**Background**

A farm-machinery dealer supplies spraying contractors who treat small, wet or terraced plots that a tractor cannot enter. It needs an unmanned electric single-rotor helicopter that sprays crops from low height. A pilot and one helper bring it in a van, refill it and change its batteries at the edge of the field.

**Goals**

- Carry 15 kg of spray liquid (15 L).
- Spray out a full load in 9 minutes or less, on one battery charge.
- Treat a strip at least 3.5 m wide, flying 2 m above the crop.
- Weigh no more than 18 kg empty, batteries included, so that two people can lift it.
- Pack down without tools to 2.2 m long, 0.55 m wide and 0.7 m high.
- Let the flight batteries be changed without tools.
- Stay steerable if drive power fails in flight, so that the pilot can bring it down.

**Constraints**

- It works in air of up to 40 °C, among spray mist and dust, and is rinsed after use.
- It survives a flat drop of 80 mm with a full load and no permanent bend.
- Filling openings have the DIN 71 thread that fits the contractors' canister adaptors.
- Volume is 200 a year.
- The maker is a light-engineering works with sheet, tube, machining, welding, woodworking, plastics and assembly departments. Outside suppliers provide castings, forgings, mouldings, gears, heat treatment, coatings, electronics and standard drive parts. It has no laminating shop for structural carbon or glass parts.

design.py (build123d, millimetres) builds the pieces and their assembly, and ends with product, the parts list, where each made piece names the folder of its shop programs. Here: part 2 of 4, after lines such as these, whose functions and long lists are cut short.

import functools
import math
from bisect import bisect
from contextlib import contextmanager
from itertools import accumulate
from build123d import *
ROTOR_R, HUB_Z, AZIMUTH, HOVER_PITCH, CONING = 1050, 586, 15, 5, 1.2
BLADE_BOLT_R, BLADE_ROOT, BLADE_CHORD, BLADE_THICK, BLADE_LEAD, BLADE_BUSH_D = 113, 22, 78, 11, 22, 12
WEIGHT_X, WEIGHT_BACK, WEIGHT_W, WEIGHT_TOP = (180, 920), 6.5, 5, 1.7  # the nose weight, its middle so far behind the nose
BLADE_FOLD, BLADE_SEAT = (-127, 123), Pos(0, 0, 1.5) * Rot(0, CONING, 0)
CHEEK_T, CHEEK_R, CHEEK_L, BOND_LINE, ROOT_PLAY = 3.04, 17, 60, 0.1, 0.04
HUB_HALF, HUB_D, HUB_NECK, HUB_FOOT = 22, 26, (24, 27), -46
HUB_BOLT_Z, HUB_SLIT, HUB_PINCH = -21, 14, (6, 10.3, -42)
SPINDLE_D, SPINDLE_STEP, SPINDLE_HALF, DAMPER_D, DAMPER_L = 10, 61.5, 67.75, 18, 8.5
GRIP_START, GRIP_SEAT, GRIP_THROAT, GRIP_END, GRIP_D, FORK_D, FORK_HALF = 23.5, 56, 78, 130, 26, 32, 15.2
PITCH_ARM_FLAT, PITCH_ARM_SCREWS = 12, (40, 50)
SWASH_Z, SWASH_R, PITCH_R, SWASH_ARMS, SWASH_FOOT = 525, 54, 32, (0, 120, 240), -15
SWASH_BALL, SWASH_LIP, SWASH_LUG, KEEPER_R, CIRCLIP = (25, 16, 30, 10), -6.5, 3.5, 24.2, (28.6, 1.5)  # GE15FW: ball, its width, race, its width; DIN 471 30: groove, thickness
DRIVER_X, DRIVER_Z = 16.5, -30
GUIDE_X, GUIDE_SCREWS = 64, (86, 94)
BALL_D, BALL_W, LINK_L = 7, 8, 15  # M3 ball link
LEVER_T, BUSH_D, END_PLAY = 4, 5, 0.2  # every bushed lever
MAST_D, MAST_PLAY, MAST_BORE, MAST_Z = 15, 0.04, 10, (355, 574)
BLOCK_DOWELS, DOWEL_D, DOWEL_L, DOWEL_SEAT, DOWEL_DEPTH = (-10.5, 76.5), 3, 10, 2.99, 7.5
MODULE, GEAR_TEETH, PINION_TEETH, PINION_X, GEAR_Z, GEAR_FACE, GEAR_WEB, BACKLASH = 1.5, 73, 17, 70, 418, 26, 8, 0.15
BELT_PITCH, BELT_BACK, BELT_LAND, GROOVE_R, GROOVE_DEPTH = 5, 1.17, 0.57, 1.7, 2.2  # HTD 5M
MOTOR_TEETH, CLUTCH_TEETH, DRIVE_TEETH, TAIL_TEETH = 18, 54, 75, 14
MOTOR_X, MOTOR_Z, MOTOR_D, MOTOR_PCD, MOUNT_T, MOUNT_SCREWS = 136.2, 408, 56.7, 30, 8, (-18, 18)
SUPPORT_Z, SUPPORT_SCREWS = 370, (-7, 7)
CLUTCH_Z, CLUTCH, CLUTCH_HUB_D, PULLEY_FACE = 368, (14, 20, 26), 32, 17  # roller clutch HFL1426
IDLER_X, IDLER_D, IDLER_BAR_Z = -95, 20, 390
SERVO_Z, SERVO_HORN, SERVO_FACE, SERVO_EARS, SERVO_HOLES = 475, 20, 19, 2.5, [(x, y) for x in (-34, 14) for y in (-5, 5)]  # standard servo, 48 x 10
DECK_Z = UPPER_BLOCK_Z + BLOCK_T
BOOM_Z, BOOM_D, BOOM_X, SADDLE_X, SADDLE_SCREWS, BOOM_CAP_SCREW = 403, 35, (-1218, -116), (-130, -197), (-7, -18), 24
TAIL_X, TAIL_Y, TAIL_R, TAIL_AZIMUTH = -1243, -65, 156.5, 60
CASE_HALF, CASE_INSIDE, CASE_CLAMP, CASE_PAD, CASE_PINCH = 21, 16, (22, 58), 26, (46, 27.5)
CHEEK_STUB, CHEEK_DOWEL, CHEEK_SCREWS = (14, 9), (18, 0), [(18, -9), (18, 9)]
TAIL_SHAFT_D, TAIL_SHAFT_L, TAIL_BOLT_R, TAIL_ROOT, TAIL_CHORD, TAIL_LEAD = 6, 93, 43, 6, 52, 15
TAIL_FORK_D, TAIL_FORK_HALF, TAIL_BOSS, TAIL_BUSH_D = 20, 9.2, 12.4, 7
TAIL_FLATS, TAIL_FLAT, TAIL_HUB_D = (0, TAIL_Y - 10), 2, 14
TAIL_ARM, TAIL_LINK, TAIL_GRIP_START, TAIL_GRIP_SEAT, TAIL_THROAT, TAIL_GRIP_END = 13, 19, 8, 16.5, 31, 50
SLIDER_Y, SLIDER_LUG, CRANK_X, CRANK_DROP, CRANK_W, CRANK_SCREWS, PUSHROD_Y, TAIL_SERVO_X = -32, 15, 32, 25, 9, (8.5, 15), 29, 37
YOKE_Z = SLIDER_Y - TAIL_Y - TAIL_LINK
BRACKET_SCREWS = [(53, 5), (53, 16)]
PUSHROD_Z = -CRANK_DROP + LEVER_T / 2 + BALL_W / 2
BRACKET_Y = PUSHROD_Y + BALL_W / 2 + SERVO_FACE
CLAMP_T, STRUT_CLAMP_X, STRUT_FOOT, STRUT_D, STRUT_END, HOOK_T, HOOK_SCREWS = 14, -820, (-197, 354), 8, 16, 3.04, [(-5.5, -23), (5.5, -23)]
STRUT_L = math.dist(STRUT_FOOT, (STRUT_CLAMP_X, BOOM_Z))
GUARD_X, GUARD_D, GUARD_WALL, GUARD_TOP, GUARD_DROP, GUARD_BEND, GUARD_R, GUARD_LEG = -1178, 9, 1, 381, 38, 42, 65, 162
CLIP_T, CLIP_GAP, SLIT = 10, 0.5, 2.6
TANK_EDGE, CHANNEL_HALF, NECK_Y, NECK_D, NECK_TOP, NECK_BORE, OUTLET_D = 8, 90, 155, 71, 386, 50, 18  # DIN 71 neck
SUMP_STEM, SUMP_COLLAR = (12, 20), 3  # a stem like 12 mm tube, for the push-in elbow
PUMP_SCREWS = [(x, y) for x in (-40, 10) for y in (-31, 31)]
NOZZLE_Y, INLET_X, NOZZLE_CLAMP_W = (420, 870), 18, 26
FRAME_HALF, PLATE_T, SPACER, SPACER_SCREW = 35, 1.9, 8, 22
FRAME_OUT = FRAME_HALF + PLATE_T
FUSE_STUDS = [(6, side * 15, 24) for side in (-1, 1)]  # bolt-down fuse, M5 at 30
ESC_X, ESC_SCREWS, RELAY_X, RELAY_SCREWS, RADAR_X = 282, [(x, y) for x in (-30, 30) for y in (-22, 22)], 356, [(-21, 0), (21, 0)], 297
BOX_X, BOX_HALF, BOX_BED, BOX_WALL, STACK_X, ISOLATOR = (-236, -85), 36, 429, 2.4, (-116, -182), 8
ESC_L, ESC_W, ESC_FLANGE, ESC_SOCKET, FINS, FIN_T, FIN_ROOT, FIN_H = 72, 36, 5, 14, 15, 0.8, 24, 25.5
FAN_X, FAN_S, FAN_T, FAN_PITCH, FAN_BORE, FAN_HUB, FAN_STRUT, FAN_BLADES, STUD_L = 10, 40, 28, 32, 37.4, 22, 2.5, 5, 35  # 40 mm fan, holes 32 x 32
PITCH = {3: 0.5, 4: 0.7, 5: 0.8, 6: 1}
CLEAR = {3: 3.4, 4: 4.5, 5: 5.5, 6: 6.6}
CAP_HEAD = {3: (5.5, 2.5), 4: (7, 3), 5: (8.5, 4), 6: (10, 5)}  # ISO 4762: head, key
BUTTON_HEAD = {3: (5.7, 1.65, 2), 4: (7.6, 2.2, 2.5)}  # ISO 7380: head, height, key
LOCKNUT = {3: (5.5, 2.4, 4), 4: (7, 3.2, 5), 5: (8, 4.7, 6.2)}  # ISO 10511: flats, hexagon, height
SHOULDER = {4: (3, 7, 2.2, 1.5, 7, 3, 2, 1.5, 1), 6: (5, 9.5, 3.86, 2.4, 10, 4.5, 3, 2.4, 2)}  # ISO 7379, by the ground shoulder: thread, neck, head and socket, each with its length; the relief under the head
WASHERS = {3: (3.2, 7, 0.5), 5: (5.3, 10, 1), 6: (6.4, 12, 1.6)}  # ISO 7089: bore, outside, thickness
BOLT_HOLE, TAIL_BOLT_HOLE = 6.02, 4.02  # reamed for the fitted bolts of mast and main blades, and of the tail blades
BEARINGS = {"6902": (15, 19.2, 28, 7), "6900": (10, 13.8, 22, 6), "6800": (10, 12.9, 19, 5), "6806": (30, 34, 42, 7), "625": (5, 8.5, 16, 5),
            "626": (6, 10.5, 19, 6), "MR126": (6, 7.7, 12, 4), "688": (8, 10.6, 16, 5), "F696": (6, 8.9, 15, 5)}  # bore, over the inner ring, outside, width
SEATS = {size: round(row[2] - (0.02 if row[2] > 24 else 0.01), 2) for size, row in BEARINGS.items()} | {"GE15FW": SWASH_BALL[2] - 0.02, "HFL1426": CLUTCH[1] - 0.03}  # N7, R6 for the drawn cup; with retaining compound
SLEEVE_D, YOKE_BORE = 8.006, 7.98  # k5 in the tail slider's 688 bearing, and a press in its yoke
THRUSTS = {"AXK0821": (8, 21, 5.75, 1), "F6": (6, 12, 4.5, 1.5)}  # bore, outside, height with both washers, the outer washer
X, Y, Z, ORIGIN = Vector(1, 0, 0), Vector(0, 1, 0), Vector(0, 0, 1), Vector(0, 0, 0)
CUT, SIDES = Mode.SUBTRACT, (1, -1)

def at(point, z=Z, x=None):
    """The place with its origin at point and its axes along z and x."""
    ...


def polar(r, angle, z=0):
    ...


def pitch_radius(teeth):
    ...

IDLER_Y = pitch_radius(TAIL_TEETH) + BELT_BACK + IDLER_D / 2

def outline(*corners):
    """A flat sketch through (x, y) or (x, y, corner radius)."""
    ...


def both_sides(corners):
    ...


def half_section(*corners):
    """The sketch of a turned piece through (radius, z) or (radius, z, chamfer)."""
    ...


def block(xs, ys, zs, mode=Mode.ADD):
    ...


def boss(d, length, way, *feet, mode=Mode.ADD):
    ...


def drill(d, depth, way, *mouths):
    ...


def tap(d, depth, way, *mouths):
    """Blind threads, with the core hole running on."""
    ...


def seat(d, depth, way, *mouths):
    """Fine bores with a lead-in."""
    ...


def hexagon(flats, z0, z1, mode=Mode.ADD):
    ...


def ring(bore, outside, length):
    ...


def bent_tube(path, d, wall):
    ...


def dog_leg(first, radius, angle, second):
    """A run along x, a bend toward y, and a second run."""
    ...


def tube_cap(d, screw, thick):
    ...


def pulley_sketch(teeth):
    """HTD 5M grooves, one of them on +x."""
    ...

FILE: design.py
# ======================================================================== Swashplate and rotor head

def make_swash_fixed_ring():
    """Its cup holds the 6806's outer ring between a lip and three screwed washers."""
    tip, cup = SWASH_R - BALL_W / 2, KEEPER_R + 3
    arm = outline((24, SWASH_FOOT), (28, SWASH_FOOT), (tip, -6), (tip, 4), (tip - 7, 4), (tip - 7, -4), (tip - 10, -4), (34, SWASH_LIP), (24, SWASH_LIP))
    with BuildPart() as part:
        boss(2 * cup, SWASH_LIP - SWASH_FOOT, Z, (0, 0, SWASH_FOOT))
        for angle in SWASH_ARMS:
            extrude(Rot(0, 0, angle) * (Plane.XZ * arm), 4, both=True)
            drill(3, 7, polar(-1, angle), polar(tip, angle))
            drill(3, SWASH_LIP - SWASH_FOOT, Z, polar(KEEPER_R, angle + 60, SWASH_FOOT))
        seat(SEATS["6806"], BEARINGS["6806"][3], Z, (0, 0, SWASH_FOOT))
        drill(39, -SWASH_FOOT, -Z, ORIGIN)
    return part.part


def rotating_ring_blank():
    """The ball's race is pressed in from above; the spigot holds the 6806's inner ring between a shoulder and a circlip."""
    bore, _, _, width = BEARINGS["6806"]
    race, top, spigot, foot, flange = SEATS["GE15FW"] / 2, SWASH_BALL[3] / 2, bore / 2 - 0.02, SWASH_FOOT - 4, PITCH_R - BALL_W / 2 + 1
    groove = [(spigot, SWASH_FOOT - CIRCLIP[1] - 0.1), (CIRCLIP[0] / 2, SWASH_FOOT - CIRCLIP[1] - 0.1), (CIRCLIP[0] / 2, SWASH_FOOT), (spigot, SWASH_FOOT)]
    with BuildPart() as blank:
        revolve(half_section((12.75, foot), (spigot, foot, 0.5), *groove, (spigot, SWASH_FOOT + width), (16.8, SWASH_FOOT + width), (16.8, -SWASH_LUG - 2), (19, -SWASH_LUG - 2), (19, -SWASH_LUG), (flange, -SWASH_LUG),
                             (flange, SWASH_LUG), (19, SWASH_LUG), (19, top, 0.5), (race, top, 0.3), (race, -top), (12.75, -top)), Axis.Z)
    return blank.part


def make_swash_rotating_ring():
    blank, tip = rotating_ring_blank(), PITCH_R - BALL_W / 2
    with BuildPart() as part:
        with BuildSketch() as sketch:
            Circle(23.5)
            RectangleRounded(2 * tip, 8, 1)
            RectangleRounded(8, 2 * tip, 1)
            fillet(sketch.vertices().filter_by(lambda v: math.hypot(v.X, v.Y) < 24), 2.5)
        extrude(amount=20, both=True)
        add(blank, mode=Mode.INTERSECT)
        for angle in range(0, 360, 90):
            tap(3, 7, polar(-1, angle), polar(tip, angle))
    return part.part


def make_swash_guide():
    middle, foot = SWASH_Z - DECK_Z, GUIDE_SCREWS[1] + 4 - GUIDE_X
    with BuildPart() as guide:
        extrude(Plane.XZ * outline((0, 0), (foot, 0), (foot, 4, 1), (4, 4, 8), (4, middle + 21, 1.5), (0, middle + 21, 1.5)), 5.5, both=True)
        with BuildSketch(Plane.YZ):
            with Locations((0, middle)):
                SlotCenterToCenter(32, BUSH_D + 0.05, rotation=90)
        extrude(amount=4, mode=CUT)
        drill(CLEAR[3], 4, Z, *[(x - GUIDE_X, 0) for x in GUIDE_SCREWS])
    return guide.part


def guide_pin_blank():
    with BuildPart() as pin:
        revolve(half_section((0, -13), (1.5, -13, 0.4), (1.5, 0), (2.75, 0), (2.75, 3, 0.3), (1.5, 3), (1.5, 13, 0.4), (0, 13)), Axis.Z)
    return pin.part


def make_guide_pin():
    blank = guide_pin_blank()
    with BuildPart() as pin:
        add(blank)
        drill(1.6, 6, Y, (0, -3, 1.5))  # for a tommy bar
    return pin.part


def make_rotor_hub():
    half, neck, (x, y, z) = HUB_NECK[0] / 2, HUB_NECK[1] / 2, HUB_PINCH
    notch = Plane.YZ.offset(x) * outline((y - 3.1, HUB_FOOT - 1), (neck + 1, HUB_FOOT - 1), (neck + 1, z + 3.1), (y - 3.1, z + 3.1, 2.5))
    with BuildPart() as hub:
        block((-half, half), (-neck, neck), (-16, HUB_D / 2 + 0.5))
        with BuildSketch(Plane.XY.offset(-16)):
            RectangleRounded(*HUB_NECK, 6)
        extrude(amount=HUB_FOOT + 16)
        boss(HUB_D, 2 * HUB_HALF, X, (-HUB_HALF, 0, 0))
        block((-DRIVER_X - 4, DRIVER_X + 4), (-3, 3), (DRIVER_Z - 4, DRIVER_Z + 4))  # ears for the drivers
        drill(3, 6, Y, *[(side * DRIVER_X, -3, DRIVER_Z) for side in SIDES])
        drill(SPINDLE_D + 1, 2 * HUB_HALF, X, (-HUB_HALF, 0, 0))
        block((-SLIT / 2, SLIT / 2), (-neck, neck), (HUB_FOOT, HUB_FOOT + HUB_SLIT), CUT)
        for side in SIDES:
            seat(DAMPER_D, DAMPER_L - 0.5, X * -side, (side * HUB_HALF, 0, 0))
            extrude(Rot(0, 0, 90 - 90 * side) * notch, half - x, dir=X * side, mode=CUT)  # two screws, opposed for balance, pinch the slit foot on the mast
            drill(CLEAR[3], x, X * side, (0, side * y, z))
            drill(3, half, X * -side, (0, side * y, z))
        seat(MAST_D, MAST_Z[1] - HUB_Z - HUB_FOOT, Z, (0, 0, HUB_FOOT))
        drill(BOLT_HOLE, 2 * neck, Y, (0, -neck, HUB_BOLT_Z))
        tap(3, 5, -Z, (0, 0, HUB_D / 2 + 0.5))
    return hub.part


def make_head_button():
    with BuildPart() as button:
        revolve(half_section((CLEAR[3] / 2, 0), (9, 0), (9, 2, 0.8), (CLEAR[3] / 2, 2)), Axis.Z)
    return button.part


def make_spindle(stock=0):
    """stock is left on the thrust bearings' seats for grinding."""
    r, spigot = SPINDLE_D / 2 - 0.02, THRUSTS["AXK0821"][0] / 2 - 0.02 + stock
    half = [(r, SPINDLE_STEP, 0.3), (spigot, SPINDLE_STEP), (spigot, SPINDLE_HALF, 0.3 + stock), (0, SPINDLE_HALF)]
    with BuildPart() as spindle:
        revolve(half_section(*[(c[0], -c[1], *c[2:]) for c in half[::-1]], *half), Axis.Z)
        for side in SIDES:
            tap(5, 15.5, Z * -side, (0, 0, side * SPINDLE_HALF))
    return spindle.part


def make_head_shim():
    with BuildPart() as shim:
        revolve(half_section((5.05, 0), (8, 0), (8, 0.6), (6.3, 0.6), (6.3, 1), (5.05, 1)), Axis.Z)
    return shim.part


def make_spindle_washer():
    return ring(5.1, 20, 2.5)


def grip_blank():
    """z runs out along the blade from the mast's axis; the blade bolt lies along y."""
    r, wide = SEATS["6800"] / 2, THRUSTS["AXK0821"][1] / 2 + 0.1
    with BuildPart() as blank:
        revolve(half_section((r, GRIP_START, 0.3), (GRIP_D / 2, GRIP_START, 0.5), (GRIP_D / 2, 58), (FORK_D / 2, 73), (FORK_D / 2, 121), (14, GRIP_END), (wide, GRIP_END),
                             (wide, GRIP_SEAT + 6), (r, GRIP_SEAT + 5), (r, GRIP_SEAT), (7, GRIP_SEAT), (7, GRIP_START + 5), (r, GRIP_START + 5)), Axis.Z)
    return blank.part


def fork_slot(root, throat, end, corner):
    """The slot for a blade's root, with a lead-in. It is wider than the bore for the bearings, so both cheeks are solid at the bolt."""
    half = (root + ROOT_PLAY) / 2
    return outline(*both_sides([(half, throat, corner), (half, end - 1.5), (half + 1, end + 1.5)]))


def make_blade_grip():
    blank = grip_blank()
    with BuildPart() as grip:
        add(blank)
        extrude(Plane.YZ * fork_slot(BLADE_ROOT, GRIP_THROAT, GRIP_END, 8), 20, both=True, mode=CUT)
        for side in SIDES:
            block((-20, 20), (side * FORK_HALF, side * 20), (0, GRIP_END), CUT)
        block((-20, -PITCH_ARM_FLAT), (-20, 20), (0, 56), CUT)
        drill(3, 7, X, *[(-PITCH_ARM_FLAT, 0, z) for z in PITCH_ARM_SCREWS])
        drill(BOLT_HOLE, 40, Y, (0, -20, BLADE_BOLT_R))
    return grip.part


def make_pitch_arm():
    foot, tip = -PITCH_ARM_FLAT, BALL_W / 2
    with BuildPart() as arm:
        extrude(outline((55, foot), (25, foot, 2), (12, 4 - PITCH_R, 5), (tip, 4 - PITCH_R, 1), (tip, -4 - PITCH_R, 1), (16, -4 - PITCH_R, 6), (32, foot - 5, 6), (55, foot - 5, 2)), 4, both=True)
        drill(CLEAR[3], 5, -Y, *[(x, foot) for x in PITCH_ARM_SCREWS])
        tap(3, 7, X, (tip, -PITCH_R))
    return arm.part


def bushed_lever(length):
    with BuildPart() as lever:
        with BuildSketch():
            with Locations((length / 2, 0)):
                SlotCenterToCenter(length, 8)
        extrude(amount=LEVER_T)
        drill(BUSH_D, LEVER_T, Z, (0, 0), (length, 0))
    return lever.part


def make_driver_arm():
    return bushed_lever(PITCH_R - DRIVER_X)


def make_driver_eye():
    foot = SWASH_Z + LINK_L - HUB_Z - DRIVER_Z
    with BuildPart() as eye:
        extrude(outline((-3.5, foot), (3.5, foot), (3.5, 4, 3), (-3.5, 4, 3)), 3, both=True)
        drill(3, 6, Z, (0, 0, -3))
        tap(3, 9, Y, (0, foot))
    return eye.part


def make_pivot_bush():
    r, length = BUSH_D / 2 - 0.02, LEVER_T + 2 * END_PLAY
    with BuildPart() as bush:
        revolve(half_section((1.55, 0), (r, 0, 0.2), (r, length), (3.5, length), (3.5, length + 0.8), (1.55, length + 0.8)), Axis.Z)
    return bush.part


def aerofoil(x, lead, chord, thick):
    """A symmetric NACA four-digit section at x, its nose at y = -lead, its trailing edge 0.8 thick."""
    shares = [(1 - math.cos(math.pi * k / 12)) / 2 for k in range(13)]
    upper = [Vector(x, chord * s - lead, 5 * thick * (0.2969 * s**0.5 - 0.126 * s - 0.3516 * s**2 + 0.2843 * s**3 - 0.1036 * s**4) + 0.4 * s) for s in shares]
    points = upper[:0:-1] + [Vector(p.X, p.Y, -p.Z) for p in upper]
    return Wire([Edge.make_spline(points, parameters=[-(s**0.5) for s in shares[:0:-1]] + [s**0.5 for s in shares]), Edge.make_line(points[-1], points[0])])


def blade_plan(length, lead, chord, root, shoulder):
    """The round root, the trailing edge's sweep out to the full chord, and the tip's corner."""
    trail = chord - lead
    return outline((-root, -root, root - 1), (2 * root, -root, 60), (4 * root, -lead - 3), (length, -lead - 3), (length, trail + 1, chord / 3), (shoulder, trail + 1), (1.6 * root, root, 2 * root), (-root, root, root - 1))


def blade_loft():
    stations = ((-20, 30), (30, 30), (85, 17), (150, BLADE_THICK), (ROTOR_R - BLADE_BOLT_R + 2, BLADE_THICK))
    return Solid.make_loft([aerofoil(x, BLADE_LEAD, BLADE_CHORD, thick) for x, thick in stations], ruled=True)


def weight_plan(gap):
    with BuildSketch(Plane.XY.offset(WEIGHT_TOP), mode=Mode.PRIVATE) as sketch:
        with Locations((sum(WEIGHT_X) / 2, WEIGHT_BACK - BLADE_LEAD)):
            SlotOverall(WEIGHT_X[1] - WEIGHT_X[0] + 2 * gap, WEIGHT_W + 2 * gap)
    return sketch.sketch


def make_main_blade():
    length, core = ROTOR_R - BLADE_BOLT_R, BLADE_ROOT / 2 - CHEEK_T - BOND_LINE
    with BuildPart() as blade:
        add(blade_loft())
        extrude(blade_plan(length, BLADE_LEAD, BLADE_CHORD, 18, 150), 20, both=True, mode=Mode.INTERSECT)
        for side in SIDES:  # the beds of the cheeks and the bush lie square to the grip, the blade at its coning angle
            extrude(BLADE_SEAT * (Plane.XZ * outline((-30, side * core), (CHEEK_L + 1, side * core), (CHEEK_L + 46, side * 18), (-30, side * 18))), 70, both=True, mode=CUT)
        with Locations(BLADE_SEAT):
            Cylinder(BLADE_BUSH_D / 2, 40, mode=CUT)
        extrude(weight_plan(BOND_LINE), -BLADE_THICK, mode=CUT)  # closed at both ends
    return blade.part


def make_nose_weight():
    # bonded in flush with the underside, it brings the blade's centre of mass forward onto the feathering axis, at 28% of the chord, against flutter
    with BuildPart() as weight:
        extrude(weight_plan(0), -BLADE_THICK)
        add(blade_loft(), mode=Mode.INTERSECT)
    return weight.part


def make_blade_cheek():
    # bonded to each face of the root, it takes the blade's 5 kN from the wood to the bush
    with BuildPart() as cheek:
        extrude(outline((-CHEEK_R, -CHEEK_R, CHEEK_R - 1), (CHEEK_L, 4 - CHEEK_R, 8), (CHEEK_L, CHEEK_R, 8), (-CHEEK_R, CHEEK_R, CHEEK_R - 1)), CHEEK_T, dir=Z)
        drill(BLADE_BUSH_D + 0.2, CHEEK_T, Z, ORIGIN)
    return cheek.part


def make_blade_bush():
    # it fills the fork from cheek to cheek and is seven times as stiff as the bolt, which so works in double shear, at 90 MPa
    r, half = BLADE_BUSH_D / 2 - 0.03, BLADE_ROOT / 2 - BOND_LINE
    with BuildPart() as bush:
        revolve(half_section((BOLT_HOLE / 2, -half), (r, -half, 0.4), (r, half, 0.4), (BOLT_HOLE / 2, half)), Axis.Z)
    return bush.part


# ======================================================================== Tail

def make_tail_boom():
    return ring(BOOM_D - 2, BOOM_D, BOOM_X[1] - BOOM_X[0])


def make_boom_saddle():
    with BuildPart() as saddle:
        with BuildSketch():
            add(outline((-FRAME_HALF, -CLIP_GAP), (-FRAME_HALF, -22, 1), (FRAME_HALF, -22, 1), (FRAME_HALF, -CLIP_GAP)))
            Circle(BOOM_D / 2, mode=CUT)
        extrude(amount=CLAMP_T / 2, both=True)
        for side in SIDES:
            tap(4, 8.5, -Y, (side * BOOM_CAP_SCREW, -CLIP_GAP))
            tap(3, 7, X * -side, *[(side * FRAME_HALF, y) for y in SADDLE_SCREWS])
    return saddle.part


def make_boom_cap():
    return tube_cap(BOOM_D, BOOM_CAP_SCREW, CLAMP_T)


def boom_ring(*lugs):
    """A ring round the boom with lugs blended into it."""
    with BuildSketch(mode=Mode.PRIVATE) as sketch:
        Circle(CASE_HALF)
        for lug in lugs:
            add(outline(*lug))
        fillet(sketch.vertices().filter_by(lambda v: abs(math.hypot(v.X, v.Y) - CASE_HALF) < 0.001 and abs(v.Y) > 0.001), 2.5)
        Circle(BOOM_D / 2, mode=CUT)
    return sketch.sketch


def make_strut_clamp():
    lugs = [(-FRAME_OUT, -4.5), (FRAME_OUT, -4.5), (FRAME_OUT, 4.5), (-FRAME_OUT, 4.5)]
    table = [(-11, 10), (11, 10), (15, 25, 1), (-15, 25, 1)]
    ears = [(-9, -10), (-9, -32, 2), (9, -32, 2), (9, -10)]
    with BuildPart() as clamp:
        extrude(boom_ring(lugs, table, ears), CLAMP_T / 2, both=True)
        block((-SLIT / 2, SLIT / 2), (-40, 0), (-CLAMP_T, CLAMP_T), CUT)
        drill(CLEAR[3], 9, X, (0, -28))
        drill(3, 9, -X, (0, -28))
        drill(3, CLAMP_T, Z, *[(x, y, -CLAMP_T / 2) for x, y in HOOK_SCREWS])
        for side in SIDES:
            tap(4, 9.5, X * -side, (side * FRAME_OUT, 0))
    return clamp.part


def make_arm_hook():
    # a folding spray arm rides up the tip's ramp, springs 5 mm over it and drops into the trough
    half = [(10.5, -18, 2), (10.5, -26, 3), (41.5, -60.5, 5), (53, -51, 2), (63, -58, 1), (60.5, -61.5, 1), (53, -57, 2), (41, -67.5, 7), (3, -28, 2)]
    with BuildPart() as hook:
        extrude(outline(*both_sides(half)), HOOK_T, dir=Z)
        drill(CLEAR[3], HOOK_T, Z, *HOOK_SCREWS)
    return hook.part


def make_boom_strut():
    return ring(STRUT_D - 2, STRUT_D, STRUT_L - 2 * STRUT_END)


def strut_end_blank():
    spigot = STRUT_D / 2 - 1.04
    with BuildPart() as blank:
        revolve(half_section((0, 5.5), (4.5, 5.5, 1), (4.5, -STRUT_END, 0.5), (spigot, -STRUT_END), (spigot, -STRUT_END - 14, 0.4), (0, -STRUT_END - 14)), Axis.Z)
    return blank.part


def make_strut_end():
    blank = strut_end_blank()
    with BuildPart() as end:
        add(blank)
        for side in SIDES:
            block((-6, 6), (side * 2, side * 6), (-9, 6), CUT)
        drill(4.1, 6, Y, (0, -3, 0))
    return end.part


def make_guard_clamp():
    socket, ears = [(-7, -10), (-7, -44, 1), (7, -44, 1), (7, -10)], [(-6, 10), (6, 10), (6, 30, 2), (-6, 30, 2)]
    with BuildPart() as clamp:
        extrude(boom_ring(socket, ears), CLAMP_T / 2, both=True)
        block((-SLIT / 2, SLIT / 2), (0, 40), (-CLAMP_T, CLAMP_T), CUT)
        drill(CLEAR[3], 6, X, (0, 25.5))
        drill(3, 6, -X, (0, 25.5))
        drill(GUARD_D + 0.1, 30, -Y, (0, GUARD_TOP - BOOM_Z))
        drill(3.1, 14, X, (-7, -35))
    return clamp.part


def make_tail_guard():
    tube = bent_tube(dog_leg(GUARD_DROP, GUARD_R, GUARD_BEND, GUARD_LEG), GUARD_D, GUARD_WALL)
    with BuildPart() as guard:
        add(tube)
        drill(3.1, 2 * GUARD_D, Z, (GUARD_TOP - BOOM_Z + 35, 0, -GUARD_D))
    return guard.part


def cheek_plan():
    return outline((CASE_CLAMP[0], -13), (CASE_CLAMP[0], 13), (-13, 13, 12), (-13, -13, 12))


def make_tail_case():
    """Its left cheek is a piece of its own, so that the shaft and its pulley can go into the endless belt."""
    back, front = CASE_CLAMP
    lug, tip = -CRANK_DROP + LEVER_T / 2 + END_PLAY, SLIDER_Y - 5
    with BuildPart() as case:
        extrude(Plane.YZ.offset(back) * outline((-CASE_HALF, lug, 3), (CASE_HALF, lug, 9), (CASE_HALF, -6, 5), (CASE_PAD, 0, 2), (CASE_PAD, CASE_HALF, 2), (6, CASE_HALF, 3.5), (6, 31.5, 2),
                                                (-6, 31.5, 2), (-6, CASE_HALF, 3.5), (-CASE_HALF, CASE_HALF, 7)), front - back, dir=X)
        extrude(Plane.YZ.offset(back) * outline((tip, lug, 1), (-13, lug), (-13, CASE_HALF), (tip, CASE_HALF, 1), (tip, CASE_HALF - 7, 1), (-CASE_HALF, CASE_HALF - 7, 3.5),
                                                (-CASE_HALF, lug + 7, 3.5), (tip, lug + 7, 1)), CRANK_X + 5 - back, dir=X)
        extrude(Plane.XZ.offset(CASE_INSIDE) * cheek_plan(), CASE_HALF - CASE_INSIDE, dir=-Y)
        block((CHEEK_STUB[0], back), (CHEEK_STUB[1], CASE_INSIDE), (-13, 13))
        seat(BOOM_D, TAIL_X + front - BOOM_X[0], -X, (front, 0, 0))
        with BuildSketch(Plane.YZ.offset(back)):
            SlotOverall(BOOM_D - 4, 2 * CHEEK_STUB[1] - 1, rotation=90)
        extrude(amount=front - back, mode=CUT)
        seat(SEATS["F696"], CASE_HALF - CASE_INSIDE, -Y, (0, -CASE_INSIDE, 0))
        for d, holes in ((3, CHEEK_SCREWS), (DOWEL_SEAT, [CHEEK_DOWEL])):
            drill(d, CASE_INSIDE, -Y, *[(x, CASE_INSIDE, z) for x, z in holes])
        with BuildSketch():
            with Locations((front, 0)):
                SlotCenterToCenter(56, SLIT)
        extrude(amount=40, mode=CUT)
        drill(CLEAR[4], 6, -Y, (CASE_PINCH[0], 0, CASE_PINCH[1]))
        drill(4, 6, Y, (CASE_PINCH[0], 0, CASE_PINCH[1]))
        drill(3, 7, Z, *[(CRANK_X, SLIDER_Y, z) for z in (lug, CASE_HALF - 7)])
        tap(3, 6, -Y, *[(x, CASE_PAD, z) for x, z in BRACKET_SCREWS])
    return case.part


def make_tail_cheek():
    """x and y are the case's x and z; z = 0 is the outer face."""
    thick = CASE_HALF - CASE_INSIDE
    with BuildPart() as cheek:
        extrude(cheek_plan(), thick, dir=Z)
        seat(SEATS["F696"], thick, -Z, (0, 0, thick))
        drill(CLEAR[3], thick, Z, *CHEEK_SCREWS)
        drill(DOWEL_D, thick, Z, CHEEK_DOWEL)
    return cheek.part


def make_tail_servo_bracket():
    """x and y are the case's x and z; z = 0 carries the servo's ears, and the leg stands on the case."""
    axis, leg = PUSHROD_Z + SERVO_HORN, BRACKET_Y - CASE_PAD
    with BuildPart() as bracket:
        extrude(Pos(TAIL_SERVO_X, axis) * outline((-9, -18, 3), (20, -18, 8), (20, 38, 8), (-9, 38, 3), (-9, 30.3), (11.5, 30.3, 3), (11.5, -10.3, 3), (-9, -10.3)), 4, dir=-Z)
        extrude(outline((TAIL_SERVO_X + 11.5, 0, 2), (TAIL_SERVO_X + 20, 0, 2), (TAIL_SERVO_X + 20, 21, 2), (TAIL_SERVO_X + 11.5, 21, 2)), leg, dir=Z)
        drill(3, 4, -Z, *[(TAIL_SERVO_X + y, axis - x) for x, y in SERVO_HOLES])
        drill(CLEAR[3], leg + 4, Z, *[(x, y, -4) for x, y in BRACKET_SCREWS])
    return bracket.part


def tail_shaft_blank():
    """z = 0 is the middle of the tail hub."""
    r = TAIL_SHAFT_D / 2 - 0.02
    with BuildPart() as blank:
        revolve(half_section((0, 7), (r, 7, 0.4), (r, 7 - TAIL_SHAFT_L, 0.4), (0, 7 - TAIL_SHAFT_L)), Axis.Z)
    return blank.part


def make_tail_shaft():
    blank = tail_shaft_blank()
    with BuildPart() as shaft:
        add(blank)
        for z in TAIL_FLATS:
            block((-3, 3), (TAIL_FLAT, 4), (z - 3, z + 3), CUT)  # flats for the set screws
    return shaft.part


def make_long_spacer():
    return ring(6.1, 8.5, 8.2)


def make_short_spacer():
    return ring(6.1, 8.5, 1.3)


def tail_hub_blank():
    half = [(TAIL_HUB_D / 2, 7, 0.5), (3.8, 7), (3.8, TAIL_GRIP_START), (2.99, TAIL_GRIP_START), (2.99, 25.5, 0.3)]
    with BuildPart() as blank:
        revolve(half_section((0, -25.5), *[(c[0], -c[1], *c[2:]) for c in half[::-1]], *half, (0, 25.5)), Axis.Z)
        for side in SIDES:
            tap(3, 8.5, Z * -side, (0, 0, side * 25.5))
    return blank.part


def make_tail_hub():
    blank = tail_hub_blank()
    with BuildPart() as hub:
        add(blank)
        drill(TAIL_SHAFT_D, 14, X, (-7, 0, 0))
        drill(4, 7, Y, ORIGIN)
    return hub.part


def tail_grip_blank(flange=TAIL_ARM + 4.5):
    r, start = SEATS["MR126"] / 2, TAIL_GRIP_START
    with BuildPart() as blank:
        revolve(half_section((r, start, 0.3), (flange, start), (flange, start + 5), (8, start + 5), (8, TAIL_THROAT - 3), (TAIL_FORK_D / 2, TAIL_THROAT - 3), (TAIL_FORK_D / 2, TAIL_GRIP_END, 1),
                             (r + 0.1, TAIL_GRIP_END), (r + 0.1, TAIL_GRIP_SEAT + 4.5), (r, TAIL_GRIP_SEAT + 4), (r, TAIL_GRIP_SEAT), (5, TAIL_GRIP_SEAT), (5, start + 4), (r, start + 4)), Axis.Z)
    return blank.part


def make_tail_grip():
    blank = tail_grip_blank(8.5)
    with BuildPart() as grip:
        add(blank)
        extrude(Pos(0, 0, TAIL_GRIP_START) * outline((-6, 6), (6, 6), (3.3, TAIL_ARM + 3.8, 3), (-3.3, TAIL_ARM + 3.8, 3)), 5, dir=Z)
        drill(3, 5, Z, (0, TAIL_ARM, TAIL_GRIP_START))
        extrude(Plane.XZ * fork_slot(TAIL_BOSS, TAIL_THROAT, TAIL_GRIP_END, 3.5), TAIL_FORK_D, both=True, mode=CUT)
        for side in SIDES:
            block((side * TAIL_FORK_HALF, side * 12), (-10, 10), (TAIL_GRIP_SEAT, TAIL_GRIP_END), CUT)
        drill(TAIL_BOLT_HOLE, TAIL_FORK_D, X, (-TAIL_FORK_D / 2, 0, TAIL_BOLT_R))
    return grip.part


def make_tail_blade():
    length = TAIL_R - TAIL_BOLT_R
    with BuildPart() as blade:
        add(Solid.make_loft([aerofoil(x, TAIL_LEAD, TAIL_CHORD, thick) for x, thick in ((-12, 9), (8, 9), (42, 5.4), (length + 2, 4.4))], ruled=True))
        extrude(blade_plan(length, TAIL_LEAD, TAIL_CHORD, 10, 38), TAIL_ROOT / 2, both=True, mode=Mode.INTERSECT)
        drill(TAIL_BUSH_D, TAIL_ROOT, Z, (0, 0, -TAIL_ROOT / 2))
    return blade.part


def make_root_bush():
    # one is bonded to each face of a tail blade's root, and the two fill the fork; z = 0 is the face of the wood
    r, foot, top = TAIL_BUSH_D / 2 - 0.03, BOND_LINE - TAIL_ROOT / 2, (TAIL_BOSS - TAIL_ROOT) / 2
    with BuildPart() as bush:
        revolve(half_section((TAIL_BOLT_HOLE / 2, foot), (r, foot, 0.3), (r, 0), (8, 0), (8, top), (TAIL_BOLT_HOLE / 2, top)), Axis.Z)
    return bush.part


def make_pitch_sleeve():
    """z = 0 is the middle of its bearing."""
    with BuildPart() as sleeve:
        revolve(half_section((TAIL_SHAFT_D / 2, -4), (5.2, -4), (5.2, -2.5), (SLEEVE_D / 2, -2.5), (SLEEVE_D / 2, YOKE_Z + 3.5, 0.3), (TAIL_SHAFT_D / 2, YOKE_Z + 3.5)), Axis.Z)
    return sleeve.part


def make_pitch_ring():
    with BuildPart() as part:
        with BuildSketch() as sketch:
            Circle(10)
            RectangleRounded(2 * SLIDER_LUG, 8, 1)
            fillet(sketch.vertices().filter_by(lambda v: 5 < abs(v.X) < 10), 3.5)
        extrude(amount=3.5, both=True)
        seat(SEATS["688"], 6, -Z, (0, 0, 3.5))
        drill(14, 4, -Z, ORIGIN)
        for side in SIDES:
            drill(3, 7.5, X * -side, (side * SLIDER_LUG, 0))
    return part.part

def make_pitch_yoke():
    x0, x1 = TAIL_GRIP_START, TAIL_GRIP_START + 5
    arm = [(1, -8.5, 7), (x1, 4, 4), (x1, TAIL_ARM + 3.5, 1), (x0, TAIL_ARM + 3.5), (x0, 6.3, 2.5)]
    with BuildPart() as yoke:
        extrude(outline(*arm, *[(-c[0], -c[1], *c[2:]) for c in arm]), 3.5, both=True)
        boss(10.4, YOKE_Z - BEARINGS["688"][3] / 2, -Z, ORIGIN)
        drill(YOKE_BORE, 2 * YOKE_Z, Z, (0, 0, -YOKE_Z))
        for side in SIDES:
            drill(3, 5, X * side, (side * x0, side * TAIL_ARM))
    return yoke.part


def make_tail_link():
    return bushed_lever(TAIL_LINK)


def make_bellcrank():
    holes, eye = [(x - CRANK_X, 0) for x in CRANK_SCREWS], (-CRANK_X, PUSHROD_Y - SLIDER_Y)
    with BuildPart() as crank:
        with BuildSketch() as sketch:
            for x, y in (holes[0], eye):
                SlotCenterPoint((x / 2, y / 2), (x, y), CRANK_W)
            fillet(sketch.vertices().sort_by_distance((-8, 4.5, 0))[0], 3.5)
        extrude(amount=LEVER_T / 2, both=True)
        drill(BUSH_D, LEVER_T, Z, (0, 0, -LEVER_T / 2))
        drill(CLEAR[3], LEVER_T, Z, *[(*hole, -LEVER_T / 2) for hole in holes])
        drill(3, LEVER_T, Z, (*eye, -LEVER_T / 2))
    return crank.part


def make_crank_fork():
    """It pushes the pitch ring above and below the shaft, so that the slider can't cock; the origin is the ring's middle."""
    foot, inner, ear, tip, end = LEVER_T / 2 - CRANK_DROP, SLIDER_LUG + END_PLAY, CASE_HALF + END_PLAY, -6, CRANK_X + CRANK_W / 2
    outer, top = inner + LEVER_T, ear + LEVER_T
    with BuildPart() as fork:
        extrude(Plane.XZ * outline((5.5, foot), (18.5, foot), (18.5, ear, 2.5), (end, ear), (end, top), (12, top, 2), (12, outer, 2.5), (tip, outer, 1), (tip, inner, 1), (12, inner, 5),
                                   (12, -inner, 5), (tip, -inner, 1), (tip, -outer, 1), (5.5, -outer, 2.5)), CRANK_W / 2, both=True)
        with BuildSketch():
            SlotCenterToCenter(2, BUSH_D)
        extrude(amount=CRANK_DROP, both=True, mode=CUT)
        drill(BUSH_D, LEVER_T, Z, (CRANK_X, 0, ear))
        drill(3, 10, Z, (CRANK_SCREWS[0], 0, foot))
        tap(3, 7.5, Z, (CRANK_SCREWS[1], 0, foot))
    return fork.part


# ======================================================================== Bought parts

def make_cap_screw(d, length):
    head, key = CAP_HEAD[d]
    with BuildPart() as screw:
        revolve(half_section((0, -length), (d / 2, -length, 0.12 * d), (d / 2, 0), (head / 2, 0), (head / 2, d, 0.1 * d), (0, d)), Axis.Z)
        hexagon(key, 0.45 * d, d, CUT)
    return screw.part


def make_button_screw(d, length):
    head, height, key = BUTTON_HEAD[d]
    with BuildPart() as screw:
        revolve(half_section((0, -length), (d / 2, -length, 0.12 * d), (d / 2, 0), (head / 2, 0), (head / 2, 0.15 * height), (0.45 * head, 0.4 * height), (0.24 * head, height), (0, height)), Axis.Z)
        hexagon(key, 0.4 * height, height, CUT)
    return screw.part


def make_shoulder_screw(d, length):
    """The end of the ground shoulder, h8, lies on z = 0."""
    bolt, reach, neck, neck_length, head, height, key, socket_depth, undercut = SHOULDER[d]
    top, relief = length + height, length - undercut
    with BuildPart() as screw:
        revolve(half_section((0, -reach), (bolt / 2, -reach, 0.6 * PITCH[bolt]), (bolt / 2, -neck_length), (neck / 2, -neck_length), (neck / 2, 0), (d / 2, 0, 0.03 * d), (d / 2, relief),
                             (0.47 * d, relief), (0.47 * d, length), (head / 2, length), (head / 2, top, 0.04 * head), (0, top)), Axis.Z)
        hexagon(key, top - socket_depth, top, CUT)
    return screw.part


def make_dowel():
    with BuildPart() as dowel:
        revolve(half_section((0, 0), (DOWEL_D / 2, 0, 0.3), (DOWEL_D / 2, DOWEL_L, 0.3), (0, DOWEL_L)), Axis.Z)
    return dowel.part


def make_flush_screw():
    with BuildPart() as screw:
        revolve(half_section((0, -10), (1.5, -10, 0.36), (1.5, -1.86), (3.36, 0), (0, 0)), Axis.Z)
        hexagon(2, -1.1, 0, CUT)
    return screw.part


def make_threaded_rod(d, length):
    with BuildPart() as rod:
        revolve(half_section((0, -length), (d / 2, -length, 0.12 * d), (d / 2, 0), (0, 0)), Axis.Z)
    return rod.part


def make_set_screw():
    rod = make_threaded_rod(4, 5)
    with BuildPart() as screw:
        add(rod)
        hexagon(2, -2, 0, CUT)
    return screw.part


def make_wing_screw():
    with BuildPart() as screw:
        revolve(half_section((0, -25), (3, -25, 0.6), (3, 0), (6, 0), (4.5, 7), (0, 7)), Axis.Z)
        extrude(Plane.XZ * outline((-5, 1), (5, 1), (17, 9, 4), (11, 17, 4), (3, 6), (-3, 6), (-11, 17, 4), (-17, 9, 4)), 1.2, both=True)
    return screw.part


def make_clinch_stud():
    with BuildPart() as stud:
        revolve(half_section((0, 0), (1.5, 0), (1.5, STUD_L, 0.36), (0, STUD_L)), Axis.Z)
    return stud.part


def make_locknut(d):
    flats, body, height = LOCKNUT[d]
    with BuildPart() as nut:
        hexagon(flats, 0, body)
        revolve(half_section((0, body), (0.47 * flats, body), (0.4 * flats, height), (0, height)), Axis.Z)
        drill(d, height, Z, ORIGIN)
    return nut.part


def make_standoff(length):
    with BuildPart() as standoff:
        hexagon(5.5, 0, length)
        boss(3, 6, -Z, ORIGIN)
        drill(3, min(length - 0.8, 8), -Z, (0, 0, length))
    return standoff.part


def make_isolator():
    with BuildPart() as isolator:
        revolve(half_section((0, -6), (1.5, -6, 0.3), (1.5, 0), (ISOLATOR / 2, 0), (ISOLATOR / 2, ISOLATOR), (0, ISOLATOR)), Axis.Z)
        drill(3, 4, -Z, (0, 0, ISOLATOR))
    return isolator.part


def make_tapping_screw():
    with BuildPart() as screw:
        revolve(half_section((0, -9.5), (1.45, -9.5, 0.8), (1.45, 0), (2.8, 0), (2.8, 2.4, 0.8), (0, 2.4)), Axis.Z)
        for xs, ys in (((-1.5, 1.5), (-0.3, 0.3)), ((-0.3, 0.3), (-1.5, 1.5))):
            block(xs, ys, (1, 2.4), CUT)
    return screw.part


def raceway(r, width, depth):
    return [(r, 0.6 * width), (r - depth, 0.6 * width), (r - depth, 0.4 * width), (r, 0.4 * width)]


def make_inner_ring(size):
    bore, over, _, width = BEARINGS[size]
    with BuildPart() as inner:
        revolve(half_section((over / 2, 0), (bore / 2, 0), (bore / 2, width), (over / 2, width), *raceway(over / 2, width, 0.3)), Axis.Z)
    return inner.part


def make_outer_ring(size):
    _, over, outside, width = BEARINGS[size]
    with BuildPart() as outer:
        revolve(half_section((over / 2 + 0.2, 0), (outside / 2, 0, 0.2), (outside / 2, width, 0.2), (over / 2 + 0.2, width), *raceway(over / 2 + 0.2, width, 0.48)), Axis.Z)  # with its row of balls
        if size.startswith("F"):
            revolve(half_section((over / 2 + 0.2, 0), (outside / 2 + 1, 0), (outside / 2 + 1, 1.2), (over / 2 + 0.2, 1.2)), Axis.Z)
        drill(0.6 * outside + 0.4 * over, 0.3, Z, ORIGIN, (0, 0, width - 0.3))  # the seals lie back
    return outer.part


def make_roller_clutch():
    bore, outside, length = CLUTCH
    cup = ring(bore + 0.6, outside, length)
    with BuildPart() as clutch:
        add(cup)
        boss(2, length - 3, Z, *[polar(bore / 2 + 0.98, 36 * k, 1.5) for k in range(10)])  # the rollers are sprung against the shaft
    return clutch.part


def make_thrust_cage(size):
    bore, outside, height, washer = THRUSTS[size]
    return ring(bore + 0.2, outside, height - washer)


def make_thrust_race(size):
    bore, outside, height, washer = THRUSTS[size]
    with BuildPart() as race:
        revolve(half_section((bore / 2, height - washer), (outside / 2 - 0.1, height - washer), (outside / 2 - 0.1, height), (bore / 2, height)), Axis.Z)
    return race.part


def make_swash_ball():
    d, width, _, _ = SWASH_BALL
    with BuildPart() as ball:
        Sphere(d / 2)
        Box(d + 2, d + 2, width, mode=Mode.INTERSECT)
        Cylinder(MAST_D / 2, width, mode=CUT)
    return ball.part


def make_swash_ball_seat():
    d, _, outside, width = SWASH_BALL
    with BuildPart() as race:
        Cylinder(outside / 2, width)
        Sphere(d / 2 + 0.03, mode=CUT)
    return race.part


def make_circlip():
    """DIN 471 30 x 1.5, sprung into its groove."""
    inner, thick, back, lug, lug_width, gap, hole = CIRCLIP[0] / 2, CIRCLIP[1], 3.5, 5, 4, 4.2, 2
    across = (gap + lug_width) / 2
    with BuildPart() as clip:
        with BuildSketch() as flat:
            with Locations((0, 0.2 * back)):
                Circle(inner + 0.8 * back)
            with Locations(*[(side * across, -0.6 * inner) for side in SIDES]):
                Rectangle(lug_width, inner + lug, align=(Align.CENTER, Align.MAX))
            Circle(inner + lug, mode=Mode.INTERSECT)
            Circle(inner, mode=CUT)
            Rectangle(gap, inner + 2 * lug, align=(Align.CENTER, Align.MAX), mode=CUT)
            fillet(flat.vertices(), 0.15 * back)
        extrude(amount=thick)
        drill(hole, thick, Z, *[(side * across, -math.sqrt((inner + lug - hole) ** 2 - across**2)) for side in SIDES])  # for the pliers
    return clip.part


def make_link_ball():
    with BuildPart() as ball:
        Sphere(BALL_D / 2)
        Cylinder(2.2, BALL_W)
        Cylinder(1.52, BALL_W, mode=CUT)
    return ball.part


def make_ball_link():
    with BuildPart() as link:
        Cylinder(5.3, 3.5)
        block((0, 7), (-2.4, 2.4), (-1.5, 1.5))
        boss(5.5, LINK_L - 5.6, -X, (LINK_L, 0, 0))
        Sphere(BALL_D / 2 + 0.03, mode=CUT)
        drill(3, 8.6, -X, (LINK_L, 0, 0))
    return link.part


def make_o_ring():
    with BuildPart() as part:
        Torus(3.75, 1)
    return part.part


def make_motor_stator():
    with BuildPart() as stator:
        revolve(half_section((3.02, 0), (MOTOR_D / 2, 0, 4), (MOTOR_D / 2, 14), (23, 14), (23, 56), (3.02, 56)), Axis.Z)
        drill(4, 8, Z, *[polar(MOTOR_PCD / 2, 45 + 90 * k) for k in range(4)])
        block((20, 30), (-14.5, 14.5), (4, 14))  # the phase leads leave here
    return stator.part


def make_motor_rotor():
    r, foot = MOTOR_D / 2, SUPPORT_Z - BEARINGS["626"][3] - MOTOR_Z
    with BuildPart() as rotor:
        revolve(half_section((0, foot), (3, foot, 0.4), (3, 56.2), (8, 56.2), (8, 60), (23.5, 60), (23.5, 15), (r, 15), (r, 68, 4), (0, 68)), Axis.Z)
        drill(10, 9, -Z, *[polar(16, 60 * k, 68) for k in range(6)])
        block((-3, 3), (-4, -2.5), (-18, -10), CUT)
    return rotor.part


def make_small_pulley(teeth, face, hub, turn=0):
    sketch = Rot(0, 0, turn) * pulley_sketch(teeth)
    with BuildPart() as pulley:
        extrude(sketch, face / 2, both=True)
        boss(2 * pitch_radius(teeth) + 3.5, 1, Z, (0, 0, face / 2), (0, 0, -face / 2 - 1))
        boss(hub, 7, -Z, (0, 0, -face / 2 - 1))
        drill(6.02, 60, Z, (0, 0, -30))
        drill(4, hub, Y, (0, 0, -face / 2 - 4.5))
    return pulley.part


def make_motor_belt():
    """Round the clutch pulley at the origin and the motor's pulley ahead of it."""
    big, small, span, teeth = pitch_radius(CLUTCH_TEETH), pitch_radius(MOTOR_TEETH), MOTOR_X - PINION_X, 65
    touch = math.degrees(math.acos((big - small) / span))

    def loop(out):
        a, b, c, d = polar(big + out, touch), X * span + polar(small + out, touch), X * span + polar(small + out, -touch), polar(big + out, -touch)
        return Wire([Edge.make_three_point_arc(d, X * -(big + out), a), Edge.make_line(a, b), Edge.make_three_point_arc(b, X * (span + small + out), c), Edge.make_line(c, d)])

    def tooth(s):
        wrap, run, deep = big * math.radians(180 - touch), span * math.sin(math.radians(touch)), BELT_LAND + 0.55
        if s < wrap:
            return polar(big - deep, 180 - math.degrees(s / big))
        if s < wrap + run:
            return polar(big - deep, touch) + polar(s - wrap, touch - 90)
        return X * span + polar(small - deep, touch - math.degrees((s - wrap - run) / small))

    half = [tooth(k * BELT_PITCH) for k in range(teeth // 2 + 1)]
    with BuildPart() as belt:
        with BuildSketch():
            add(Face(loop(BELT_BACK), [loop(-BELT_LAND)]))
            with Locations(*half, *[(p.X, -p.Y) for p in half[1:]]):
                Circle(1.5)
        extrude(amount=7.5, both=True)
    return belt.part


def make_tail_belt():
    # its teeth are left off
    big, small, idler, wide = pitch_radius(DRIVE_TEETH), pitch_radius(TAIL_TEETH), IDLER_D / 2 + BELT_BACK, 9
    centre, start, end = Vector(IDLER_X, IDLER_Y), IDLER_X - 20, TAIL_X + 20
    touch = math.degrees(math.atan2(IDLER_Y, IDLER_X) - math.acos((big + idler) / centre.length))
    edges = []
    for out in (BELT_BACK, -BELT_LAND):
        left = [polar(big + out, touch), *[centre - polar(idler - out, a) for a in (touch, (touch + 90) / 2, 90)], Vector(start, small + out)]
        right = [Vector(p.X, -p.Y) for p in left]
        edges.append(Edge.make_three_point_arc(left[0], X * (big + out), right[0]))
        for a, b, c, d, e in (left, right):
            edges += [Edge.make_line(a, b), Edge.make_three_point_arc(b, c, d), Edge.make_line(d, e)]
    edges += [Edge.make_line((start, side * (small + BELT_BACK)), (start, side * (small - BELT_LAND))) for side in SIDES]
    section = [(small - BELT_LAND, -wide / 2), (small + BELT_BACK, -wide / 2), (small + BELT_BACK, wide / 2), (small - BELT_LAND, wide / 2)]
    with BuildPart() as belt:
        extrude(Face(Wire(edges)), wide / 2, both=True)
        for turn in (0, 180):
            add(Solid.make_loft([Wire.make_polygon([Vector(start + (end - start) * k / 10, y, z).rotate(Axis.X, turn - 9 * k) for y, z in section]) for k in range(11)], ruled=True))
        revolve(Face(Wire.make_polygon([(TAIL_X, y, -r) for r, y in section])), Axis((TAIL_X, 0, 0), Y), 180)
        for side in SIDES:
            block((TAIL_X, end), (-wide / 2, wide / 2), (side * (small - BELT_LAND), side * (small + BELT_BACK)))
    return belt.part


def make_servo_case(depth):
    with BuildPart() as case:
        block((-30, 10), (-10, 10), (-depth, 10))
        block((-37, 17), (-10, 10), (0, SERVO_EARS))
        fillet(case.edges().filter_by(Axis.Z), 1)
        boss(13, 1.5, Z, (0, 0, 10))
        drill(6, 5, -Z, (0, 0, 11.5))
        drill(CLEAR[3], SERVO_EARS, Z, *SERVO_HOLES)
    return case.part


def make_servo_horn():
    with BuildPart() as horn:
        boss(5.94, 6, Z, (0, 0, 6.6))
        boss(9, 7, -Z, (0, 0, SERVO_FACE))
        extrude(Pos(0, 0, SERVO_FACE) * outline((0, -4), (SERVO_HORN + 3.3, -3.2, 3), (SERVO_HORN + 3.3, 3.2, 3), (0, 4)), 4, dir=-Z)
        drill(3, 4, -Z, (SERVO_HORN, 0, SERVO_FACE))
    return horn.part


def make_brick(length, width, height, corner):
    """A pack, sensor or receiver in a plain case that stands on z = 0."""
    with BuildPart() as brick:
        block((-length / 2, length / 2), (-width / 2, width / 2), (0, height))
        fillet(brick.edges(), corner)
    return brick.part


def make_strap(width, height):
    with BuildPart() as strap:
        with BuildSketch():
            RectangleRounded(width + 2, height + 2, 1.2)
            Rectangle(width, height, mode=CUT)
        extrude(amount=10, both=True)
    return strap.part


def make_speed_controller():
    with BuildPart() as esc:
        block((-ESC_L / 2, ESC_L / 2), (-27, 27), (2, ESC_FLANGE))
        block((-ESC_L / 2, ESC_L / 2), (-ESC_W / 2, ESC_W / 2), (ESC_FLANGE, FIN_ROOT))
        with Locations((0, 0, FIN_ROOT + FIN_H / 2)), GridLocations(0, (ESC_W - FIN_T) / (FINS - 1), 1, FINS):
            Box(ESC_L, FIN_T, FIN_H)
        boss(7, 2, Z, *ESC_SCREWS)
        drill(CLEAR[3], ESC_FLANGE, Z, *ESC_SCREWS)
    return esc.part


def make_fan_frame():
    """It blows toward -z; its corners are solid, so that a nut may clamp it through."""
    with BuildPart() as frame:
        with BuildSketch():
            RectangleRounded(FAN_S, FAN_S, 3.5)
            Circle(FAN_BORE / 2, mode=CUT)
            with GridLocations(FAN_PITCH, FAN_PITCH, 2, 2):
                Circle(1.75, mode=CUT)
        extrude(amount=FAN_T)
        with BuildSketch():
            Circle(FAN_HUB / 2)
            with PolarLocations(FAN_BORE / 4, 3, -90):
                Rectangle(FAN_BORE / 2, 3)
        extrude(amount=FAN_STRUT)
    return frame.part


def make_fan_rotor():
    low, high, tip = FAN_STRUT + 0.4, FAN_T - 1, FAN_BORE / 2 - 0.6
    section = Pos(0, 0, FAN_T / 2) * outline((FAN_HUB / 2 - 1, -0.7), (tip, -0.7), (tip, 0.7), (FAN_HUB / 2 - 1, 0.7))
    blade = Solid.extrude_linear_with_rotation(section.face(), ORIGIN, Z * (FAN_T / 2 - 2), 55)
    with BuildPart() as rotor:
        boss(FAN_HUB, high - low, Z, (0, 0, low))
        with PolarLocations(0, FAN_BLADES):
            add(blade)
    return rotor.part


def make_power_relay():
    with BuildPart() as relay:
        block((-17, 17), (-22, 22), (0, 24))
        block((-24, 24), (-6, 6), (0, 3))
        boss(11, 4, Z, *FUSE_STUDS)  # the link between the two packs
        boss(5, 12, Z, *FUSE_STUDS)
        drill(CLEAR[3], 3, Z, *RELAY_SCREWS)
    return relay.part


def make_main_fuse():
    with BuildPart() as fuse:
        with BuildSketch():
            SlotOverall(41, 11, rotation=90)
        extrude(amount=0.8)
        block((-6, 6), (-8, 8), (-3.6, 4.4))
        drill(5.4, 0.8, Z, *[(0, y) for _, y, _ in FUSE_STUDS])
    return fuse.part


def make_arming_button():
    with BuildPart() as button:
        revolve(half_section((0, -18), (3, -18), (3, -12), (4, -12, 0.5), (4, 0), (5.5, 0), (5.5, 1.5, 0.5), (3, 1.5), (3, 4, 0.5), (0, 4)), Axis.Z)
    return button.part


def make_grommet(hole, bore, panel, half):
    with BuildPart() as grommet:
        r = hole / 2
        revolve(half_section((bore / 2, -half), (r + 1, -half, 0.8), (r + 1, -panel / 2), (r, -panel / 2), (r, panel / 2), (r + 2, panel / 2), (r + 2, half, 0.8), (bore / 2, half)), Axis.Z)
    return grommet.part


def make_tube_plug(d, bore):
    with BuildPart() as plug:
        revolve(half_section((0, 5), (d / 2, 5, 2), (d / 2, 0), (bore / 2, 0), (bore / 2, -10, 0.8), (bore / 2 - 2, -10), (bore / 2 - 2, 2), (0, 2)), Axis.Z)
    return plug.part


def make_tank_cap():
    r = NECK_D / 2
    with BuildPart() as cap:
        revolve(half_section((0.5, 0), (r, 0), (r, -23), (r + 2.5, -23), (r + 2.5, 3, 1.5), (6, 3), (6, 4.5, 0.5), (0.5, 4.5)), Axis.Z)
        boss(3, 20, Z, *[polar(r + 2, 15 * k, -20) for k in range(24)])
    return cap.part


PUMP_PORTS = [(-88, side * 13, 18) for side in SIDES]


def make_pump():
    with BuildPart() as pump:
        block((-47, 17), (-37, 37), (0, 3))
        block((-40, 10), (-12, 12), (3, 12))
        boss(40, 72, X, (-36, 0, 26))
        extrude(Plane.YZ.offset(-72) * outline((-24, 2, 9), (24, 2, 9), (24, 50, 9), (-24, 50, 9)), 36, dir=X)
        boss(14, 16, X, *PUMP_PORTS)
        drill(6, 25, X, *PUMP_PORTS)
        drill(5, 26, Y, (-67, -13, 18))
        drill(CLEAR[4], 3, Z, *PUMP_SCREWS)
    return pump.part


ELBOW_PORT = (-22, 0, -23)


def make_sump_elbow():
    with BuildPart() as elbow:
        revolve(half_section((0, 0), (9, 0, 0.5), (9, -2), (10, -2, 0.5), (10, -16), (8, -19), (8, -31, 2), (0, -31)), Axis.Z)
        boss(14.5, -ELBOW_PORT[0], X, ELBOW_PORT)
        drill(SUMP_STEM[0] - 0.04, SUMP_STEM[1] - 2, -Z, ORIGIN)
        drill(7, 27, -Z, ORIGIN)
        drill(6, -ELBOW_PORT[0], X, ELBOW_PORT)
    return elbow.part


def make_inline_unit(d):
    """A strainer or flow sensor with a push-in port at each end."""
    with BuildPart() as unit:
        revolve(half_section((3, -20), (7, -20, 1), (7, -10), (d / 2, -10, 2), (d / 2, 10, 2), (7, 10), (7, 20, 1), (3, 20)), Axis.Z)
    return unit.part


MANIFOLD_PORTS = [(x, y, 14) for x in (-6, 6) for y in (-6, 6)]


def make_manifold():
    with BuildPart() as manifold:
        with BuildSketch():
            RectangleRounded(23, 23, 5)
        extrude(amount=6, both=True)
        boss(14, 18, -Z, ORIGIN)
        boss(10, 8, -Z, *MANIFOLD_PORTS)
        drill(6, 18, -Z, ORIGIN)
        drill(18, 4, Z, (0, 0, -2))
        drill(4, 14, -Z, *MANIFOLD_PORTS)
    return manifold.part


NOZZLE_MOUTH = 36


def make_nozzle_inlet():
    """The swivel banjo on the body's top; z = 0 is its shoulder under the clamp, and its stem stands ahead of the arm."""
    with BuildPart() as inlet:
        with BuildSketch():
            SlotCenterPoint((INLET_X / 2, 0), (INLET_X, 0), 18)
        extrude(amount=-10)
        revolve(Pos(INLET_X, 0) * half_section((0, NOZZLE_MOUTH), (6, NOZZLE_MOUTH, 0.6), (6, 0), (0, 0)), Axis((INLET_X, 0, 0), Z))
        drill(4, NOZZLE_MOUTH + 7, -Z, (INLET_X, 0, NOZZLE_MOUTH), (0, 0, -3))
        drill(3.5, INLET_X, X, (0, 0, -5))
    return inlet.part


def make_nozzle_body():
    """It hangs straight under the arm; the anti-drip valve points along x."""
    with BuildPart() as body:
        revolve(half_section((2, -10), (8, -10), (8, -32), (10, -34), (10, -44), (2, -44)), Axis.Z)
        boss(14, 13, X, (3, 0, -22))
        boss(23, 18, X, (15, 0, -22))
        boss(3, 14, X, *[Vector(17, 11.5, 0).rotate(Axis.X, 45 * k) - Z * 22 for k in range(8)])
    return body.part


def make_panel_nut(d, flats, height):
    with BuildPart() as nut:
        hexagon(flats, 0, height)
        drill(d, height, Z, ORIGIN)
    return nut.part


def make_nozzle_cap():
    with BuildPart() as cap:
        revolve(half_section((10, -38), (13, -38, 1), (13, -51, 1.5), (9.5, -51), (9.5, -60, 1), (5, -60), (5, -64, 1.5), (0.6, -64), (0.6, -61), (2, -59), (2, -44), (10, -44)), Axis.Z)
        for side in SIDES:
            block((-1.5, 1.5), (side * 9, side * 15), (-57, -45))
        block((-6, 6), (-0.5, 0.5), (-65, -62.5), CUT)  # the fan's slit
    return cap.part


# ======================================================================== Where each copy goes, in the order of assembly
#
# Every screw and stud that runs into metal without a locknut or lock washer is set with medium threadlocker, and the
# rods lock in the nylon of their ball links; neither is listed as a join

PLACES, BODIES, JOINS, JOINTS, LOOPS, STOPS, OPEN_STEPS = {}, {"frame": []}, [], [], [], [], [[]]


def axis_of(place, way=Z):
    return (place * Pos(way)).position - place.position


def spot(place, point=ORIGIN):
    return [round(v, 3) for v in (place * Pos(Vector(point))).position]


def upright(x, y, z):
    """For a piece drawn as seen from the right."""
    return at((x, y, z), -Y, X)


def on_boom(x):
    return at((x, 0, BOOM_Z), X, Y)


def name_copy(piece, place, body="frame"):
    PLACES.setdefault(piece, []).append(place)
    name = f"{piece}-{len(PLACES[piece])}"
    BODIES.setdefault(body, []).append(name)
    return name


def step(names, way, travel):
    """way: where the copies come from, a list of moves outward, or how a belt or strap gets there."""
    how = {"in_place": way} if isinstance(way, str) else {"path": [list(move) for move in way]} if isinstance(way, list) else {"from": list(way), "travel": travel}
    OPEN_STEPS[-1].append({"put": names, **how})


def put(piece, place, way=None, travel=40, body="frame", **joins):
    """Fits one copy, along its own z unless a way is given, and joins it to the copies named."""
    name = name_copy(piece, place, body)
    step([name], way or axis_of(place), travel)
    JOINS.extend([name, other, kind] for kind, others in joins.items() for other in ([others] if isinstance(others, str) else others))
    return name


def put_unit(parts, place, way=None, travel=40):
    """Fits the parts of one bought unit, each on its body."""
    names = [name_copy(piece, place, body) for piece, body in parts.items()]
    step(names, way or axis_of(place), travel)
    return names


def screws(piece, *places, body="frame"):
    return [put(piece, place, travel=int(piece.rpartition("x")[2]) + 2, body=body) for place in places]


def bearing(size, place, housing, outer_body, inner_body, way=None, travel=20):
    outer, inner = put_unit({f"Bearing {size} outer": outer_body, f"Bearing {size} inner": inner_body}, place, way, travel)
    JOINS.append([outer, housing, "press"])
    return inner


@contextmanager
def group(name, way, travel=0):
    OPEN_STEPS.append([])
    yield
    steps = OPEN_STEPS.pop()
    OPEN_STEPS[-1].append({"group": name, "steps": steps})
    step(["@" + name], way, travel)


def joint(name, kind, on, moves, place, way=Z, **more):
    JOINTS.append({"name": name, "type": kind, "on": on, "moves": moves, "at": spot(place), "axis": list(axis_of(place, way)), **more})


def pivot(place, body):
    """A flanged bush screwed to the face at place, on which a lever turns."""
    put("Pivot bush", place, travel=8, body=body)
    screws("Cap screw M3x10", place * Pos(0, 0, LEVER_T + 2 * END_PLAY + 0.8), body=body)


def push_rod(body, rod, way, first, second):
    """A threaded rod with a ball link at each end; an end is (the place of its ball, the body that carries the ball)."""
    a, b = first[0].position, second[0].position
    along = (b - a).normalized()
    with group(body, way, 20):
        put(rod, at((a + b) / 2 + along * int(rod.rpartition("x")[2]) / 2, along), body=body)
        for (place, owner), inward in ((first, along), (second, -along)):
            across = axis_of(place) - inward * axis_of(place).dot(inward)
            step([name_copy("Ball link", at(place.position, across, inward), body), name_copy("Link ball", place, owner)], -inward, 12)
    joint(body, "ball", first[1], body, at(a, along))
    LOOPS.append({"between": [body, second[1]], "at": list(b), "axis": list(axis_of(second[0])), "type": "ball"})


def ball_screw(place, body, screw="Cap screw M3x14"):
    screws(screw, place * Pos(0, 0, BALL_W / 2), body=body)


def fitted_bolt(piece, place, grip, body):
    """A shoulder screw whose head sits at place; its ground shoulder crosses both shear planes, and its locknut clamps the grip."""
    d, length = map(int, piece.split()[-1].split("x"))
    under, nut = place * Pos(0, 0, -grip) * FLIP, SHOULDER[d][0]
    put(piece, place * Pos(0, 0, -length), travel=length + 12, body=body)
    put(f"Washer M{nut}", under, travel=12, body=body)
    put(f"Locknut M{nut}", under * Pos(0, 0, WASHERS[nut][2]), travel=12, body=body)


def plate_screws(piece, side, spots):
    screws(piece, *[at((x, side * FRAME_OUT, z), Y * side) for x, z in spots])


def close_clamp(cap, place, screw, tube, saddle, travel=20):
    """Lays the cap, whose y points away from the saddle, on a tube and draws it down."""
    up = axis_of(place, Y)
    put(cap, place, up, travel, clamp=tube)
    JOINS.append([saddle, tube, "clamp"])
    for side in SIDES:
        put("Cap screw M4x16", place * at((side * screw, 9, 0), Y), travel=travel - 2)


MAST = Rot(0, 0, AZIMUTH)
